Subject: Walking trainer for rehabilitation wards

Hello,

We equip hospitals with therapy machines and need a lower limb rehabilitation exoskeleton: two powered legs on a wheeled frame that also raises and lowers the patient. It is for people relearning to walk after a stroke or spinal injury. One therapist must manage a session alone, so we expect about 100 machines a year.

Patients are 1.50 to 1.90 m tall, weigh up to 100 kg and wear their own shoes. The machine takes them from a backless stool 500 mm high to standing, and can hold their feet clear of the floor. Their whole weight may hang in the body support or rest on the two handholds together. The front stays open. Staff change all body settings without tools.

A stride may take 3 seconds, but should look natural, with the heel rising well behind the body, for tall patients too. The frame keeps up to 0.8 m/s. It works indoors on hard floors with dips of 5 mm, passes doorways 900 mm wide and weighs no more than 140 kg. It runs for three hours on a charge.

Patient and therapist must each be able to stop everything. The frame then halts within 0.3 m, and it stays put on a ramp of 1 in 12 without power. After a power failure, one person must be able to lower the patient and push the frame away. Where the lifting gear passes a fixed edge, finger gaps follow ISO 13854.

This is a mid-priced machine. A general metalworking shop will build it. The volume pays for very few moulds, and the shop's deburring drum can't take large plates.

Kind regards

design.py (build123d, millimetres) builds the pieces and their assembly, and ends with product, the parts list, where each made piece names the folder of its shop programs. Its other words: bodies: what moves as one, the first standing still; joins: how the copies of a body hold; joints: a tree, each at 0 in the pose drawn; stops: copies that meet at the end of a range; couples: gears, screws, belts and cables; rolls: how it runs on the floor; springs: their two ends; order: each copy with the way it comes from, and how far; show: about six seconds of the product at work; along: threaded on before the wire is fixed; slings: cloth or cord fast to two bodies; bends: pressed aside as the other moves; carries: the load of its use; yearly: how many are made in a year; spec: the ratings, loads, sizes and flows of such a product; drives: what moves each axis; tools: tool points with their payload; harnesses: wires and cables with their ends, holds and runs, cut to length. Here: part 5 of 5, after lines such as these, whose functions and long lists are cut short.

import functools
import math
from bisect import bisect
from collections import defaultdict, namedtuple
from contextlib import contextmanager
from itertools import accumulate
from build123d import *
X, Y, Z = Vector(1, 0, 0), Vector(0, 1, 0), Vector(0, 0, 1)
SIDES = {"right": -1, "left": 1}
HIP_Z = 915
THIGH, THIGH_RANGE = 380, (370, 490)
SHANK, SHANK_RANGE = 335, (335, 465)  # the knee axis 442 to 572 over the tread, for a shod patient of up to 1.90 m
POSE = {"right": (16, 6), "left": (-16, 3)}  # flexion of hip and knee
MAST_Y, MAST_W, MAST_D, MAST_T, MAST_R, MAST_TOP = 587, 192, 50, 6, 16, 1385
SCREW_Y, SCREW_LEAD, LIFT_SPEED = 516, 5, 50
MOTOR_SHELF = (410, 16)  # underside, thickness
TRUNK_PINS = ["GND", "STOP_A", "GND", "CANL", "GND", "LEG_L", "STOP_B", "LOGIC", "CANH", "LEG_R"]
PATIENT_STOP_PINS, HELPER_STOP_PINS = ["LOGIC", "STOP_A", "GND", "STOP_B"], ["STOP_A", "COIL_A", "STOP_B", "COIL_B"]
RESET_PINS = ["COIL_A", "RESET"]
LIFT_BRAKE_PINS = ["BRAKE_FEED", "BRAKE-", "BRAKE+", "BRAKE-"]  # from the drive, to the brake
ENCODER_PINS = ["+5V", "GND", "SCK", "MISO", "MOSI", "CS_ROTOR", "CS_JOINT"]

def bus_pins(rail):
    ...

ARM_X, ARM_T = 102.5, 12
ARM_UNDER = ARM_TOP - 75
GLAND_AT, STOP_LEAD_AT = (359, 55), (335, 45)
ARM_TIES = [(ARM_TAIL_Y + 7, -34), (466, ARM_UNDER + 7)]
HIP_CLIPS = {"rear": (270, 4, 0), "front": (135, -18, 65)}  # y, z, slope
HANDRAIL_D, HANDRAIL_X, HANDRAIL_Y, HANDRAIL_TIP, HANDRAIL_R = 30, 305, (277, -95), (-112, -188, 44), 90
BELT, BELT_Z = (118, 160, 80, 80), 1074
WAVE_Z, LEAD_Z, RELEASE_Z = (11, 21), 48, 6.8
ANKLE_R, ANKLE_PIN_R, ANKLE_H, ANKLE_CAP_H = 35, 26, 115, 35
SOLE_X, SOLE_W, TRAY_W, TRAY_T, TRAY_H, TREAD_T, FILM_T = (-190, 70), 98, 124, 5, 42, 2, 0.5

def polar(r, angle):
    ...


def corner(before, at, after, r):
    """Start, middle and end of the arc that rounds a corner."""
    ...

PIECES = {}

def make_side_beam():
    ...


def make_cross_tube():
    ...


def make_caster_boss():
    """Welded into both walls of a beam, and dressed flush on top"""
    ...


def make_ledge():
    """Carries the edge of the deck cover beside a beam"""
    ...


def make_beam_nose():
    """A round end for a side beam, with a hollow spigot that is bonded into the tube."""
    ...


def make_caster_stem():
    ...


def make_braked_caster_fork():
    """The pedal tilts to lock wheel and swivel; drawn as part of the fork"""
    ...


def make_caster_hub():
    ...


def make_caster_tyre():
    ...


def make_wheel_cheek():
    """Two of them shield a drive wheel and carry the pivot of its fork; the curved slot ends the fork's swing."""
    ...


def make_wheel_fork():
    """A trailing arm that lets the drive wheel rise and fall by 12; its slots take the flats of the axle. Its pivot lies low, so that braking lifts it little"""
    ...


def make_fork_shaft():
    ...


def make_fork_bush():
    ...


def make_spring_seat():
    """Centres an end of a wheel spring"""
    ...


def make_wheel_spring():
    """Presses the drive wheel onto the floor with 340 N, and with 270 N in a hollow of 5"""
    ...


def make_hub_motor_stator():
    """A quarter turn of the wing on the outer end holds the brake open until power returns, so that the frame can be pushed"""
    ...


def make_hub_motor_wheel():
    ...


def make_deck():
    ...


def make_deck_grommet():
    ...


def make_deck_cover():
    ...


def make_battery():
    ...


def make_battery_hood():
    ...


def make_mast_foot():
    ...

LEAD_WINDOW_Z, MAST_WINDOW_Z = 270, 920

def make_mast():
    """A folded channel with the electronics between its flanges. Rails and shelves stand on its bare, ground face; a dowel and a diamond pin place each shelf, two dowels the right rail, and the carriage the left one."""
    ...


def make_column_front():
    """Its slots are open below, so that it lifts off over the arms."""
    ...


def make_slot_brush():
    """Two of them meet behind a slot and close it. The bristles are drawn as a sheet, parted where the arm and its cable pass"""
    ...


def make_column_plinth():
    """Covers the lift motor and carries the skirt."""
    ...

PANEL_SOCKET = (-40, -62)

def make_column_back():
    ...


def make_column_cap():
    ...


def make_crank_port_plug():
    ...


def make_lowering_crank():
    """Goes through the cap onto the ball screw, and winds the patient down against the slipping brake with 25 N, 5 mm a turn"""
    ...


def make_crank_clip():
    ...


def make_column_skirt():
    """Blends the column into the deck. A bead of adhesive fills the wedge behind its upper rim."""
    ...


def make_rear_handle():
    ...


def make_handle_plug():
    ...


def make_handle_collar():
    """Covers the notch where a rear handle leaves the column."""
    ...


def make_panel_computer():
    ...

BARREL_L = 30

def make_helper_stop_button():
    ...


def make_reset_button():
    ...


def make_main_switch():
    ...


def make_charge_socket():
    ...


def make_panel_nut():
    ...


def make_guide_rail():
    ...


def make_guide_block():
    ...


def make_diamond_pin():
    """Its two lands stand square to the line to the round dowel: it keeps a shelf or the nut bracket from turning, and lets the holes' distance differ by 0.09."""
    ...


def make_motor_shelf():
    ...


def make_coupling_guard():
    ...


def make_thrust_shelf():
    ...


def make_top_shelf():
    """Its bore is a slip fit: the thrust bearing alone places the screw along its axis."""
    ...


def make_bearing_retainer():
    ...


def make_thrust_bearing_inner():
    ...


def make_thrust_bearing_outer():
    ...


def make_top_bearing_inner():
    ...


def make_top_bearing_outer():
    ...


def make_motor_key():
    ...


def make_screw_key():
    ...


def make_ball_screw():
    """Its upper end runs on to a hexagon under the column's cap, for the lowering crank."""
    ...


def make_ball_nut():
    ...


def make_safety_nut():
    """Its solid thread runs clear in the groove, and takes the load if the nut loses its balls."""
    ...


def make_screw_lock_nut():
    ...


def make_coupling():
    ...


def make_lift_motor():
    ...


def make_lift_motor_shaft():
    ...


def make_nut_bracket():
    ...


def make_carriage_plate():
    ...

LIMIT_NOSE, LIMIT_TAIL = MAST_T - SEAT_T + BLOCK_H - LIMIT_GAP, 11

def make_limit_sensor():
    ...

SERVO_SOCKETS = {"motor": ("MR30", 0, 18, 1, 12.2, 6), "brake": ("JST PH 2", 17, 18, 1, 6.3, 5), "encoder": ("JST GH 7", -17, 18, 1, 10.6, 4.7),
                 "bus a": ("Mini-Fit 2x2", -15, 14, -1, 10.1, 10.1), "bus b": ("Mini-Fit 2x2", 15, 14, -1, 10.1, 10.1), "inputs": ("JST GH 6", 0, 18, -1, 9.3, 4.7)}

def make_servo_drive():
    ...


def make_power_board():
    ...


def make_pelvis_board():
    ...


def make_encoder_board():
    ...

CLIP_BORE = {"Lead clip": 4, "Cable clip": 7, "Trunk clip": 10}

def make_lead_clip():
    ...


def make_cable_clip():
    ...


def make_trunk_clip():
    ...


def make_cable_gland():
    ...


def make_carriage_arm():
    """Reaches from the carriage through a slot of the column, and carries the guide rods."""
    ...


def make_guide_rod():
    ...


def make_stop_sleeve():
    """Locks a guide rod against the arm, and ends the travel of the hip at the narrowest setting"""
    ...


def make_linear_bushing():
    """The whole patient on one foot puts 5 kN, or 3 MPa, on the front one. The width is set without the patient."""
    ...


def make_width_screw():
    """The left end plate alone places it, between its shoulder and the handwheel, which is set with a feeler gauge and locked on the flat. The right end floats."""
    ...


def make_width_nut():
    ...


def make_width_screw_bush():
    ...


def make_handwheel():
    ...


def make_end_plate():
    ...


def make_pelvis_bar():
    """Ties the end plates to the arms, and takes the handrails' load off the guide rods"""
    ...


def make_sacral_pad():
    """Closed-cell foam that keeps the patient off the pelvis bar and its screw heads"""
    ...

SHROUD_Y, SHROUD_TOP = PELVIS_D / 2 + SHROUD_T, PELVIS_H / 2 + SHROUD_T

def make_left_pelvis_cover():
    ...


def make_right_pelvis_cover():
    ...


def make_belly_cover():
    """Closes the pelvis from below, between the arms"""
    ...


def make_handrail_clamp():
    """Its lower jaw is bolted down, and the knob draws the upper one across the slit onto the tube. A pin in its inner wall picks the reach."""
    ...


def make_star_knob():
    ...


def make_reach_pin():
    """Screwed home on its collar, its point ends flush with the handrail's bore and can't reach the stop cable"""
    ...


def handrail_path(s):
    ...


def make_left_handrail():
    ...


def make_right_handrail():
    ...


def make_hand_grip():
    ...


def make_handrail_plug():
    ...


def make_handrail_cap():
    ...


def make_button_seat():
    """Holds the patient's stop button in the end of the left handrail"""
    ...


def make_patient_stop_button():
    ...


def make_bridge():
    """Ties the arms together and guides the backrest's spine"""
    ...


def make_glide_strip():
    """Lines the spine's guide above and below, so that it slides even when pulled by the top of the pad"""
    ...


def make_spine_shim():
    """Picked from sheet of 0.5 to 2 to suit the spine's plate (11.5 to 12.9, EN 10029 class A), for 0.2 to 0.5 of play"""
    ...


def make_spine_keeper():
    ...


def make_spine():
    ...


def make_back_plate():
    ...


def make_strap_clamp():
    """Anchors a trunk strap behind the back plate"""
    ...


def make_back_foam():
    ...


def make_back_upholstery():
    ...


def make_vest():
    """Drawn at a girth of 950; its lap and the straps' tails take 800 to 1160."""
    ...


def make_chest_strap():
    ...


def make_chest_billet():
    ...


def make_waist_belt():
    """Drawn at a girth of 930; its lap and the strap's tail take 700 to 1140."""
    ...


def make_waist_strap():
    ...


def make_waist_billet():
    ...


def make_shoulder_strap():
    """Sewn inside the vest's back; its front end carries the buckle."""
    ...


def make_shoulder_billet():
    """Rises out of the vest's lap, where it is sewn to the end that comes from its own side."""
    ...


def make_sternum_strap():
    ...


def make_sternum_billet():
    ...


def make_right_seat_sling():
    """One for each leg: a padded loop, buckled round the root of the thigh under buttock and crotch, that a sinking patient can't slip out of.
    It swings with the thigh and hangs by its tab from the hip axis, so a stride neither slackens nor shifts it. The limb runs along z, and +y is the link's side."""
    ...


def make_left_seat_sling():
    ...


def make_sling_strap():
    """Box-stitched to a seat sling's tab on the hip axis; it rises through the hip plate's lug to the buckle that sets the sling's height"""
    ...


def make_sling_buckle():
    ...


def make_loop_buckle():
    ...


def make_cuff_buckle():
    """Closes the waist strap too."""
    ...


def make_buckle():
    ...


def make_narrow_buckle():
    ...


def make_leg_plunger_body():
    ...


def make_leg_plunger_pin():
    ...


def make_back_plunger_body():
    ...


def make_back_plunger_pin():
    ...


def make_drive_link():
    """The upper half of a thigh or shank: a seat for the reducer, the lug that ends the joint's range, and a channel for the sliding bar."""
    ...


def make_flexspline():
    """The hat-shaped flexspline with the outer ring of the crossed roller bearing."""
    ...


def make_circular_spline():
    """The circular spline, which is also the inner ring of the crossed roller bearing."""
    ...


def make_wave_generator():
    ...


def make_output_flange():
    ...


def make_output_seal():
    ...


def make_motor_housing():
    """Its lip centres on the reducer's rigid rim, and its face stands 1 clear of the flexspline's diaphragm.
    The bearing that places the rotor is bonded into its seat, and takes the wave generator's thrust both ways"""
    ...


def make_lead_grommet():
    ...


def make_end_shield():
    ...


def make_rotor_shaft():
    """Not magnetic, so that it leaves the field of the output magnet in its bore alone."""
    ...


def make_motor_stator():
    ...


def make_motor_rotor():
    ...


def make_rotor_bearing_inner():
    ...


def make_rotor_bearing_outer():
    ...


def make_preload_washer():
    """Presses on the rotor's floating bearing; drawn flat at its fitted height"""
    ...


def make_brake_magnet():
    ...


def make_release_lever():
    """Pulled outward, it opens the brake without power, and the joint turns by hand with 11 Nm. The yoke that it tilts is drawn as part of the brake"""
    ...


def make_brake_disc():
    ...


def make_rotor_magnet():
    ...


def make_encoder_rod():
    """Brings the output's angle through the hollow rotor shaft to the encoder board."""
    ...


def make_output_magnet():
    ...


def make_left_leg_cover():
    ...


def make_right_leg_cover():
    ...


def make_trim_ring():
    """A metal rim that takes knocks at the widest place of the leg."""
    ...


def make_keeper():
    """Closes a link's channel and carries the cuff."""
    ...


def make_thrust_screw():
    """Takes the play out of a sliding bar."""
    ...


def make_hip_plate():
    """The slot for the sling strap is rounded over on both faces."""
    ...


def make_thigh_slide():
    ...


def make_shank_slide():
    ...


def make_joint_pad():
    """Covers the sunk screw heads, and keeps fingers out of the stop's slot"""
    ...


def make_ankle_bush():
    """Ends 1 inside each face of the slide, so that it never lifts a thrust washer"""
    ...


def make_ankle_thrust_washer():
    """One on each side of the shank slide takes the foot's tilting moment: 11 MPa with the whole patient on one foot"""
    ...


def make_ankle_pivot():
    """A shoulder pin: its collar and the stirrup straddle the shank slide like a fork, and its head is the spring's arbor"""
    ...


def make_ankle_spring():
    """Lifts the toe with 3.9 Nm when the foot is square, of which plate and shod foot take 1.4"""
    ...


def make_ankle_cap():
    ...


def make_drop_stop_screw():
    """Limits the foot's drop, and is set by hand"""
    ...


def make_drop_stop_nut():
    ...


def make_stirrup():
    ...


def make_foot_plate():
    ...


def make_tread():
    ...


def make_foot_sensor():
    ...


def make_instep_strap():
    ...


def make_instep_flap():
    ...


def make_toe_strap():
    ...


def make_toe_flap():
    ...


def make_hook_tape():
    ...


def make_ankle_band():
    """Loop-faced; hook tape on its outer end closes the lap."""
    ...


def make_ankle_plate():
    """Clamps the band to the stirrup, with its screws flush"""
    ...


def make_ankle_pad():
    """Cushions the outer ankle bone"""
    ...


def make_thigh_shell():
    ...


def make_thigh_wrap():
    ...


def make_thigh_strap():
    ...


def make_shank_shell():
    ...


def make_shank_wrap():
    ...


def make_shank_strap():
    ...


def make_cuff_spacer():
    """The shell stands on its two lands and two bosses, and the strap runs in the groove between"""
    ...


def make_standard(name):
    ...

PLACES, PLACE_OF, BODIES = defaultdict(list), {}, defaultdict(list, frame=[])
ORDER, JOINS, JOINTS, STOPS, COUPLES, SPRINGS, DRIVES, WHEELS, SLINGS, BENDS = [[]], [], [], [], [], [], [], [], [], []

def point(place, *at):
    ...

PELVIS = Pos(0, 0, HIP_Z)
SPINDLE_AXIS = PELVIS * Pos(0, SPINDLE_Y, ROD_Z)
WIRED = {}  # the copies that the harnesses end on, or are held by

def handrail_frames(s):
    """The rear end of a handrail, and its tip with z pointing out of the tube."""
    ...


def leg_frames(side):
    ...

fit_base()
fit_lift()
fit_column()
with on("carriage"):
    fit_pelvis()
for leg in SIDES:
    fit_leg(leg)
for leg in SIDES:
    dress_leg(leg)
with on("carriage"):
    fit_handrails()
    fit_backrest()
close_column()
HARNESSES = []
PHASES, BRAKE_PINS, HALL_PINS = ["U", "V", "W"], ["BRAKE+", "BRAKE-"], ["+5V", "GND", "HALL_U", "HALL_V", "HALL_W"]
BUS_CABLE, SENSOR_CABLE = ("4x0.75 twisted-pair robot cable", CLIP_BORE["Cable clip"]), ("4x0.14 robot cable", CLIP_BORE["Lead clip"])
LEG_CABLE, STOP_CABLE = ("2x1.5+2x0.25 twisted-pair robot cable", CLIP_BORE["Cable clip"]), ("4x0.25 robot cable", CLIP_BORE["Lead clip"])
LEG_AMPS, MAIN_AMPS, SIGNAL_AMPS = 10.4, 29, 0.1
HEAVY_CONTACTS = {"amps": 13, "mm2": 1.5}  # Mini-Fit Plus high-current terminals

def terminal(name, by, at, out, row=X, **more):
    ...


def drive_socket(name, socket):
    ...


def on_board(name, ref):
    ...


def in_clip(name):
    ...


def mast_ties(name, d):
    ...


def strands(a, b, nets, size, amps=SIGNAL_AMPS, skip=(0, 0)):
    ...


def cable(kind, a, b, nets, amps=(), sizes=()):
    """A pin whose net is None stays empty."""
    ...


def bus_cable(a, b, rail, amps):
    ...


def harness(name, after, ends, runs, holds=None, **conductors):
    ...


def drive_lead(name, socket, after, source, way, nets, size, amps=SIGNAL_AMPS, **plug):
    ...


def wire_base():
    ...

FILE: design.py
def wire_column():
    def lift_lead(socket):
        x = SERVO_SOCKETS[socket][1] * 0.7
        return terminal("Lift motor-1", "lead", (x, 30, LEAD_WINDOW_Z - MOTOR_SHELF[0]), Y), [x, MAST_Y + 5, LEAD_WINDOW_Z + 8]

    for socket, nets, size, amps in (("motor", PHASES, "AWG18 silicone", 6), ("encoder", ENCODER_PINS[:6], "AWG28 PTFE", SIGNAL_AMPS)):
        source, window = lift_lead(socket)
        drive_lead("lift", socket, WIRED["lift drive"], source, [120, window], nets, size, amps)
    source, window = lift_lead("brake")
    harness("lift brake lead", "Power board-1", {"unit": source, "drive": drive_socket("lift", "brake"), "board": on_board("Power", "J9")},
            [{"via": via, "cover": "twisted"} for via in (["unit", 360, window, [14, 630, 340], [14, 630, 400], "tie 1"], ["drive", 315, "tie 1"], ["tie 1", 50, "board"])], mast_ties("lift brake", 4),
            wires=strands("drive", "board", LIFT_BRAKE_PINS[:2], "AWG24 silicone", 0.2) + strands("unit", "board", BRAKE_PINS, "AWG24 silicone", 0.2, skip=(0, 2)))
    limits = {key: terminal(f"Limit sensor-{k}", "lead", (0, 0, LIMIT_TAIL), Z) for k, key in enumerate(("low", "high"), 1)}
    ends = {"drive": drive_socket("lift", "inputs"), "board": on_board("Power", "J7") | {"keyed": "numbered sleeve"},
            "panel": terminal("Panel computer-1", "Mini-Fit 2x2", (-PANEL_SOCKET[0], PANEL_SOCKET[1], 0), -Z)}
    sleeved = (["high", 135, "tie 4"], ["tie 4", 136, "tie 3"], ["tie 2", 355, [-80, 600, 805], [-80, 600, 605], "tie 1", 135, "fork"], ["low", 106, "fork"], ["fork", 70, "drive"])
    harness("panel and limit sensor loom", "Power board-1", ends | limits,
            [["board", 92, "tie 2", 136, "tie 3", 225, "panel"], *({"via": via, "cover": "sleeve"} for via in sleeved)],
            {**mast_ties("panel", 8.5), "fork": {"at": [0, 623, 450], "along": list(-Z)}}, cables=[bus_cable("board", "panel", "LOGIC", 0.4)],
            wires=strands("low", "drive", ["+5V", "GND", "LOW"], "AWG26") + strands("high", "drive", ["+5V", "GND", "HIGH"], "AWG26", skip=(0, 3)))
    buttons = {key: terminal(name, "solder", (0, 0, -BARREL_L), -Z, pitch=3) for key, name in (("stop", "Helper stop button-1"), ("reset", "Reset button-1"))}
    harness("helper stop cable", "Power board-1", {"stop plug": on_board("Power", "J6"), "reset plug": on_board("Power", "J8"), **buttons},
            [["stop plug", 135, "tie 1", 81, "tie 2", 145, "stop"], ["reset plug", 140, "tie 1"], ["tie 2", 150, "reset"]], mast_ties("stop", 7),
            cables=[cable(STOP_CABLE, "stop plug", "stop", HELPER_STOP_PINS), cable(("2x0.25 cable", 3.5), "reset plug", "reset", RESET_PINS)])
    (tail, low), (fore, _), r = *ARM_TIES, CLIP_BORE["Trunk clip"] / 2 + 0.3
    holds = {"mast": in_clip("trunk clip"), "tail": {"tie": "Carriage arm-2", "at": [ARM_X + ARM_T / 2 + r, tail, HIP_Z + low], "along": [0, -1, 2]},
             "arm": {"tie": "Carriage arm-2", "at": [ARM_X, fore, HIP_Z + ARM_UNDER - r], "along": list(-Y)}}
    heavy, light = strands("column", "pelvis", TRUNK_PINS, "1.5 mm2 silicone flex", LEG_AMPS), strands("column", "pelvis", TRUNK_PINS, "AWG24 flex")
    harness("trunk cable", "@bridge", {"column": on_board("Power", "J5") | HEAVY_CONTACTS, "pelvis": on_board("Pelvis", "J1") | HEAVY_CONTACTS},
            [{"via": ["column", 240, [50, 630, 865], [93, 645, 875], [112, 620, 860], "mast", 500, [122, 565, 635], "tail", 65, "arm", 165, "pelvis"], "cover": "braid"}], holds,
            wires=[(heavy if pin in (1, 5, 6, 10) else light)[pin - 1] for pin, net in enumerate(TRUNK_PINS, 1) if "CAN" not in net],
            cables=[cable(("2x0.25 screened twisted-pair robot cable", 4), "column", "pelvis", [net if "CAN" in net else None for net in TRUNK_PINS])])


def wire_handrail():
    place, _ = handrail_frames(1)
    rear, bend, tip = handrail_path(1)
    inside = [point(place, *p) for p in corner(tip, bend, rear, HANDRAIL_R)]
    harness("patient stop cable", "@left handrail",
            {"button": terminal("Patient stop button-1", "lead", (0, 0, -BARREL_L), -Z), "board": on_board("Pelvis", "J4") | {"fitted_in_place": True}},
            [["button", 575, *inside, "cap", 150, point(place, -20, 60, -10), "cover", 200, point(PELVIS, ARM_X, *STOP_LEAD_AT), "board"]],
            {"cap": {"by": "Handrail cap-2", "at": point(place, 0, 1.5, 0), "along": list(Y)},
             "cover": {"by": "tape", "on": WIRED["left pelvis cover"], "at": point(SPINDLE_AXIS, 230, SHROUD_Y + 2.2, 15), "along": list(-X)}},
            cables=[cable(STOP_CABLE, "button", "board", PATIENT_STOP_PINS)])


def leg_cable(side, name, link, source, way, holds):
    """Crosses a joint in a loop. Its jacket ends behind the link's clip, and the cores go on to the drive's front socket."""
    s, nets, grip = SIDES[side], bus_pins("LEG_" + side[0].upper()), in_clip(f"{side} {name} clip 0")
    strip = {"by": "strip", "at": list(Vector(grip["at"]) - Vector(grip["along"]) * 10 * s), "along": grip["along"], "body": f"{side} {link}"}
    amps, sizes = (LEG_AMPS, SIGNAL_AMPS) * 2, ("1.5 mm2", "0.25 mm2") * 2
    ends = {"source": source | HEAVY_CONTACTS, "strip": strip, "drive": drive_socket(f"{side} {name}", "bus a" if s > 0 else "bus b") | HEAVY_CONTACTS}
    harness(f"{side} {name} cable", f"@{side} foot", ends, [["source", *way, "link", 10, "strip"], ["strip", 47, "drive"]], holds | {"link": grip},
            cables=[cable(LEG_CABLE, "source", "strip", nets, amps, sizes)],
            wires=[strands("strip", "drive", nets, f"{size} flex", load)[k] for k, (size, load) in enumerate(zip(sizes, amps))])


def wire_leg(side):
    s = SIDES[side]
    for name in (f"{side} hip", f"{side} knee"):
        after, lead_out = WIRED[f"{name} drive"], polar(1, -65)
        drive_lead(name, "motor", after, terminal(WIRED[f"{name} stator"], "lead", (0, -31.5, LEAD_Z), -Y), [55], PHASES, "AWG20 silicone", 6, fitted_in_place=True)
        drive_lead(name, "brake", after, terminal(WIRED[f"{name} brake"], "lead", Vector(lead_out) * 21.5 + Z * 6, lead_out, polar(1, 25)), [85], BRAKE_PINS, "AWG26 PTFE", 0.2)
        drive_lead(name, "encoder", after, {"board": WIRED[f"{name} encoder"], "ref": "J1"}, [75], ENCODER_PINS, "AWG28 PTFE")
    gland, (thigh, shank, _) = WIRED[f"{side} gland"], leg_frames(side)
    leg_cable(side, "hip", "thigh", on_board("Pelvis", "J2" if s > 0 else "J3") | {"fitted_in_place": True, "keyed": "each reaches only its own side"},
              [83, "gland", 215, point(PELVIS, s * 185, 360, 35), "rear", 157, "front", 460, point(thigh, s * 150, -170, 22)],
              {"gland": {"by": gland, "at": point(PLACE_OF[gland], 0, 0, 10), "along": list(X * s)}, **{which: in_clip(f"{side} {which} clip") for which in HIP_CLIPS}})
    leg_cable(side, "knee", "shank", drive_socket(f"{side} hip", "bus b" if s > 0 else "bus a"),
              [69, "thigh", 500, point(shank, s * 150, -40, 15)], {"thigh": in_clip(f"{side} hip clip 1")})
    harness(f"{side} foot cable", f"@{side} foot",
            {"sole": terminal(WIRED[f"{side} foot sensor"], "lead", (SOLE_X[1] + 3, -s * 7, 3), Y * -s), "drive": drive_socket(f"{side} knee", "inputs")},
            [["sole", 145, "foot", 385, "shank", 80, "drive"]], {"foot": in_clip(f"{side} foot clip"), "shank": in_clip(f"{side} knee clip 1")},
            cables=[cable(SENSOR_CABLE, "sole", "drive", ["+5V", "GND", "HEEL", None, None, "TOE"])])


wire_base()
wire_column()
wire_handrail()
for leg in SIDES:
    wire_leg(leg)

# Flexion of hip, knee and ankle through one stride: mid-stance, late stance, heel rise, toe-off, early and late swing, heel strike, loading.
# The ankle is not driven, so hip and knee alone lift the swinging toe clear
STRIDE = [(8, 18, 10), (-6, 12, 18), (-18, 12, 17), (-10, 40, 5), (24, 76, 0), (38, 49, 0), (20, 5, -5), (18, 15, -3)]
SITTING_DOWN = [(20, 32, 12), (32, 45, 13), (44, 58, 14), (56, 70, 14), (68, 80, 12)]
PHASE_SECONDS, SOLE_GAP = 0.25, 4


def foot_at(hip, knee, ankle):
    """How far the ankle lies behind the hip axis, and the lowest point of the sole under it."""
    (thigh_z, thigh_y), (shank_z, shank_y), (flat, raised) = polar(THIGH, hip), polar(SHANK, hip - knee), polar(1, hip - knee + ankle)
    return -thigh_y - shank_y, thigh_z + shank_z + (ANKLE_H + TREAD_T) * flat + max(x * raised for x in SOLE_X)


def session():
    """The patient is set on the floor, walks a stride, and sits down. Lift and wheels follow the standing foot, within their speeds."""
    half = len(STRIDE) // 2
    walk = [(STRIDE[k % len(STRIDE)], STRIDE[k - half]) for k in range(len(STRIDE) + 1)]
    advance = [foot_at(*STRIDE[k + 1])[0] - foot_at(*STRIDE[k])[0] for k in (0, 1, -2, -1)] * 2
    keys = [(*right, *left, sum(advance[:k])) for k, (right, left) in enumerate([*walk, *((angles, angles) for angles in SITTING_DOWN)])]
    poses = [keys[0], *([u + (v - u) * part for u, v in zip(a, b)] for a, b in zip(keys, keys[1:]) for part in (0.25, 0.5, 0.75, 1))]
    moves, last = [], 0
    for *angles, roll in poses:
        legs = dict(zip(SIDES, (angles[:3], angles[3:])))
        lift = round(max(foot_at(*leg)[1] for leg in legs.values()) + SOLE_GAP - HIP_Z)
        move = {f"{side} {name}": angle - drawn for side, leg in legs.items() for name, angle, drawn in zip(("hip", "knee", "ankle"), leg, (*POSE[side], 0))}
        moves.append({"move": move | {"lift": lift, "roll": round(roll)}, "seconds": max(PHASE_SECONDS / 4, abs(lift - last) / LIFT_SPEED), "steady": True})
        last = lift
    return moves


def copies(piece):
    shape = make_standard(piece) if isinstance(piece, str) else piece()
    return [place * shape for place in PLACES[getattr(piece, "piece", piece)]]


if __name__ == "__main__":
    assembly = Compound(children=[
        *copies(make_side_beam),  # Side beam
        *copies(make_cross_tube),  # Cross tube
        *copies(make_caster_boss),  # Caster boss
        *copies(make_ledge),  # Ledge
        *copies(make_beam_nose),  # Beam nose
        *copies(make_caster_stem),  # Caster stem
        *copies(make_braked_caster_fork),  # Braked caster fork
        *copies(make_caster_hub),  # Caster hub
        *copies(make_caster_tyre),  # Caster tyre
        *copies(make_wheel_cheek),  # Wheel cheek
        *copies(make_wheel_fork),  # Wheel fork
        *copies(make_fork_shaft),  # Fork shaft
        *copies(make_fork_bush),  # Fork bush
        *copies(make_spring_seat),  # Spring seat
        *copies(make_wheel_spring),  # Wheel spring
        *copies(make_hub_motor_stator),  # Hub motor stator
        *copies(make_hub_motor_wheel),  # Hub motor wheel
        *copies(make_deck),  # Deck
        *copies(make_deck_grommet),  # Deck grommet
        *copies(make_deck_cover),  # Deck cover
        *copies(make_battery),  # Battery
        *copies(make_battery_hood),  # Battery hood
        *copies(make_mast_foot),  # Mast foot
        *copies(make_mast),  # Mast
        *copies(make_column_front),  # Column front
        *copies(make_slot_brush),  # Slot brush
        *copies(make_column_plinth),  # Column plinth
        *copies(make_column_back),  # Column back
        *copies(make_column_cap),  # Column cap
        *copies(make_crank_port_plug),  # Crank port plug
        *copies(make_lowering_crank),  # Lowering crank
        *copies(make_crank_clip),  # Crank clip
        *copies(make_column_skirt),  # Column skirt
        *copies(make_rear_handle),  # Rear handle
        *copies(make_handle_plug),  # Handle plug
        *copies(make_handle_collar),  # Handle collar
        *copies(make_panel_computer),  # Panel computer
        *copies(make_helper_stop_button),  # Helper stop button
        *copies(make_reset_button),  # Reset button
        *copies(make_main_switch),  # Main switch
        *copies(make_charge_socket),  # Charge socket
        *copies(make_panel_nut),  # Panel nut
        *copies(make_guide_rail),  # Guide rail
        *copies(make_guide_block),  # Guide block
        *copies(make_diamond_pin),  # Diamond pin
        *copies(make_motor_shelf),  # Motor shelf
        *copies(make_coupling_guard),  # Coupling guard
        *copies(make_thrust_shelf),  # Thrust shelf
        *copies(make_top_shelf),  # Top shelf
        *copies(make_bearing_retainer),  # Bearing retainer
        *copies(make_thrust_bearing_inner),  # Thrust bearing inner
        *copies(make_thrust_bearing_outer),  # Thrust bearing outer
        *copies(make_top_bearing_inner),  # Top bearing inner
        *copies(make_top_bearing_outer),  # Top bearing outer
        *copies(make_motor_key),  # Motor key
        *copies(make_screw_key),  # Screw key
        *copies(make_ball_screw),  # Ball screw
        *copies(make_ball_nut),  # Ball nut
        *copies(make_safety_nut),  # Safety nut
        *copies(make_screw_lock_nut),  # Screw lock nut
        *copies(make_coupling),  # Coupling
        *copies(make_lift_motor),  # Lift motor
        *copies(make_lift_motor_shaft),  # Lift motor shaft
        *copies(make_nut_bracket),  # Nut bracket
        *copies(make_carriage_plate),  # Carriage plate
        *copies(make_limit_sensor),  # Limit sensor
        *copies(make_servo_drive),  # Servo drive
        *copies(make_power_board),  # Power board
        *copies(make_pelvis_board),  # Pelvis board
        *copies(make_encoder_board),  # Encoder board
        *copies(make_lead_clip),  # Lead clip
        *copies(make_cable_clip),  # Cable clip
        *copies(make_trunk_clip),  # Trunk clip
        *copies(make_cable_gland),  # Cable gland
        *copies(make_carriage_arm),  # Carriage arm
        *copies(make_guide_rod),  # Guide rod
        *copies(make_stop_sleeve),  # Stop sleeve
        *copies(make_linear_bushing),  # Linear bushing
        *copies(make_width_screw),  # Width screw
        *copies(make_width_nut),  # Width nut
        *copies(make_width_screw_bush),  # Width screw bush
        *copies(make_handwheel),  # Handwheel
        *copies(make_end_plate),  # End plate
        *copies(make_pelvis_bar),  # Pelvis bar
        *copies(make_sacral_pad),  # Sacral pad
        *copies(make_left_pelvis_cover),  # Left pelvis cover
        *copies(make_right_pelvis_cover),  # Right pelvis cover
        *copies(make_belly_cover),  # Belly cover
        *copies(make_handrail_clamp),  # Handrail clamp
        *copies(make_star_knob),  # Star knob
        *copies(make_reach_pin),  # Reach pin
        *copies(make_left_handrail),  # Left handrail
        *copies(make_right_handrail),  # Right handrail
        *copies(make_hand_grip),  # Hand grip
        *copies(make_handrail_plug),  # Handrail plug
        *copies(make_handrail_cap),  # Handrail cap
        *copies(make_button_seat),  # Button seat
        *copies(make_patient_stop_button),  # Patient stop button
        *copies(make_bridge),  # Bridge
        *copies(make_glide_strip),  # Glide strip
        *copies(make_spine_shim),  # Spine shim
        *copies(make_spine_keeper),  # Spine keeper
        *copies(make_spine),  # Spine
        *copies(make_back_plate),  # Back plate
        *copies(make_strap_clamp),  # Strap clamp
        *copies(make_back_foam),  # Back foam
        *copies(make_back_upholstery),  # Back upholstery
        *copies(make_vest),  # Vest
        *copies(make_chest_strap),  # Chest strap
        *copies(make_chest_billet),  # Chest billet
        *copies(make_waist_belt),  # Waist belt
        *copies(make_waist_strap),  # Waist strap
        *copies(make_waist_billet),  # Waist billet
        *copies(make_shoulder_strap),  # Shoulder strap
        *copies(make_shoulder_billet),  # Shoulder billet
        *copies(make_sternum_strap),  # Sternum strap
        *copies(make_sternum_billet),  # Sternum billet
        *copies(make_right_seat_sling),  # Right seat sling
        *copies(make_left_seat_sling),  # Left seat sling
        *copies(make_sling_strap),  # Sling strap
        *copies(make_sling_buckle),  # Sling buckle
        *copies(make_loop_buckle),  # Loop buckle
        *copies(make_cuff_buckle),  # Cuff buckle
        *copies(make_buckle),  # Buckle
        *copies(make_narrow_buckle),  # Narrow buckle
        *copies(make_leg_plunger_body),  # Leg plunger body
        *copies(make_leg_plunger_pin),  # Leg plunger pin
        *copies(make_back_plunger_body),  # Back plunger body
        *copies(make_back_plunger_pin),  # Back plunger pin
        *copies(make_drive_link),  # Drive link
        *copies(make_flexspline),  # Flexspline
        *copies(make_circular_spline),  # Circular spline
        *copies(make_wave_generator),  # Wave generator
        *copies(make_output_flange),  # Output flange
        *copies(make_output_seal),  # Output seal
        *copies(make_motor_housing),  # Motor housing
        *copies(make_lead_grommet),  # Lead grommet
        *copies(make_end_shield),  # End shield
        *copies(make_rotor_shaft),  # Rotor shaft
        *copies(make_motor_stator),  # Motor stator
        *copies(make_motor_rotor),  # Motor rotor
        *copies(make_rotor_bearing_inner),  # Rotor bearing inner
        *copies(make_rotor_bearing_outer),  # Rotor bearing outer
        *copies(make_preload_washer),  # Preload washer
        *copies(make_brake_magnet),  # Brake magnet
        *copies(make_release_lever),  # Release lever
        *copies(make_brake_disc),  # Brake disc
        *copies(make_rotor_magnet),  # Rotor magnet
        *copies(make_encoder_rod),  # Encoder rod
        *copies(make_output_magnet),  # Output magnet
        *copies(make_left_leg_cover),  # Left leg cover
        *copies(make_right_leg_cover),  # Right leg cover
        *copies(make_trim_ring),  # Trim ring
        *copies(make_keeper),  # Keeper
        *copies(make_thrust_screw),  # Thrust screw
        *copies(make_hip_plate),  # Hip plate
        *copies(make_thigh_slide),  # Thigh slide
        *copies(make_shank_slide),  # Shank slide
        *copies(make_joint_pad),  # Joint pad
        *copies(make_ankle_bush),  # Ankle bush
        *copies(make_ankle_thrust_washer),  # Ankle thrust washer
        *copies(make_ankle_pivot),  # Ankle pivot
        *copies(make_ankle_spring),  # Ankle spring
        *copies(make_ankle_cap),  # Ankle cap
        *copies(make_drop_stop_screw),  # Drop stop screw
        *copies(make_drop_stop_nut),  # Drop stop nut
        *copies(make_stirrup),  # Stirrup
        *copies(make_foot_plate),  # Foot plate
        *copies(make_tread),  # Tread
        *copies(make_foot_sensor),  # Foot sensor
        *copies(make_instep_strap),  # Instep strap
        *copies(make_instep_flap),  # Instep flap
        *copies(make_toe_strap),  # Toe strap
        *copies(make_toe_flap),  # Toe flap
        *copies(make_hook_tape),  # Hook tape
        *copies(make_ankle_band),  # Ankle band
        *copies(make_ankle_plate),  # Ankle plate
        *copies(make_ankle_pad),  # Ankle pad
        *copies(make_thigh_shell),  # Thigh shell
        *copies(make_thigh_wrap),  # Thigh wrap
        *copies(make_thigh_strap),  # Thigh strap
        *copies(make_shank_shell),  # Shank shell
        *copies(make_shank_wrap),  # Shank wrap
        *copies(make_shank_strap),  # Shank strap
        *copies(make_cuff_spacer),  # Cuff spacer
        *copies("Buffer 12x6"),  # Buffer 12x6
        *copies("Button screw M3x6"),  # Button screw M3x6
        *copies("Button screw M3x8"),  # Button screw M3x8
        *copies("Button screw M4x6"),  # Button screw M4x6
        *copies("Button screw M4x8"),  # Button screw M4x8
        *copies("Button screw M4x10"),  # Button screw M4x10
        *copies("Button screw M4x12"),  # Button screw M4x12
        *copies("Button screw M4x25"),  # Button screw M4x25
        *copies("Button screw M4x30"),  # Button screw M4x30
        *copies("Button screw M5x8"),  # Button screw M5x8
        *copies("Button screw M5x10"),  # Button screw M5x10
        *copies("Button screw M5x12"),  # Button screw M5x12
        *copies("Button screw M5x18"),  # Button screw M5x18
        *copies("Button screw M5x20"),  # Button screw M5x20
        *copies("Button screw M6x14"),  # Button screw M6x14
        *copies("Button screw M8x30"),  # Button screw M8x30
        *copies("Cap screw M3x10"),  # Cap screw M3x10
        *copies("Cap screw M3x25"),  # Cap screw M3x25
        *copies("Cap screw M4x8"),  # Cap screw M4x8
        *copies("Cap screw M4x12"),  # Cap screw M4x12
        *copies("Cap screw M4x16"),  # Cap screw M4x16
        *copies("Cap screw M4x30"),  # Cap screw M4x30
        *copies("Cap screw M5x6"),  # Cap screw M5x6
        *copies("Cap screw M5x12"),  # Cap screw M5x12
        *copies("Cap screw M5x14"),  # Cap screw M5x14
        *copies("Cap screw M5x16"),  # Cap screw M5x16
        *copies("Cap screw M5x20"),  # Cap screw M5x20
        *copies("Cap screw M5x25"),  # Cap screw M5x25
        *copies("Cap screw M6x20"),  # Cap screw M6x20
        *copies("Cap screw M6x25"),  # Cap screw M6x25
        *copies("Cap screw M6x30"),  # Cap screw M6x30
        *copies("Cap screw M8x20"),  # Cap screw M8x20
        *copies("Cap screw M8x30"),  # Cap screw M8x30
        *copies("Cap screw M10x20"),  # Cap screw M10x20
        *copies("Countersunk screw M4x16"),  # Countersunk screw M4x16
        *copies("Countersunk screw M5x16"),  # Countersunk screw M5x16
        *copies("Dowel 6x8"),  # Dowel 6x8
        *copies("Dowel 6x12"),  # Dowel 6x12
        *copies("Dowel 6x16"),  # Dowel 6x16
        *copies("Hardened dowel 6x40"),  # Hardened dowel 6x40
        *copies("Hardened dowel 6x55"),  # Hardened dowel 6x55
        *copies("Insert M3x4"),  # Insert M3x4
        *copies("Insert M4x6"),  # Insert M4x6
        *copies("Nut M12"),  # Nut M12
        *copies("Set screw M4x6"),  # Set screw M4x6
        *copies("Set screw M5x6"),  # Set screw M5x6
        *copies("Spacer M3x8"),  # Spacer M3x8
        *copies("Spacer M3x15"),  # Spacer M3x15
        *copies("Spacer M4x52"),  # Spacer M4x52
        *copies("Spacer M4x60"),  # Spacer M4x60
        *copies("Washer M5"),  # Washer M5
        *copies("Washer M10"),  # Washer M10
    ])

product = {
    "name": "Lower limb rehabilitation exoskeleton",
    "yearly": 100,
    "pieces": PIECES,
    "bodies": BODIES,
    "joins": JOINS,
    "joints": JOINTS,
    "stops": STOPS,
    "couples": COUPLES,
    "springs": SPRINGS,
    "slings": SLINGS,
    "bends": BENDS,
    "drives": DRIVES,
    "rolls": {"along": [0, -1, 0], "wheels": WHEELS},
    "tools": [{"on": "Back plate-1", "at": [0, 0, BELT_Z], "payload_kg": 100},
              *({"on": f"{shell}-{k}", "at": point(PLACE_OF[f"{shell}-{k}"]), "payload_kg": kg} for shell, kg in (("Thigh shell", 10), ("Shank shell", 6)) for k in (1, 2))],
    "carries": [{"on": ["Foot plate-1", "Foot plate-2"], "newtons": 1000}, {"on": ["Hand grip-1", "Hand grip-2"], "newtons": 1000},
                {"on": ["Sling buckle-1", "Sling buckle-2"], "newtons": 1000}],
    "harnesses": HARNESSES,
    "order": ORDER[0],
    "show": session(),
    "spec": {"grams": 122000, "volts": 48, "watts": 150, "run_hours": 3},
}
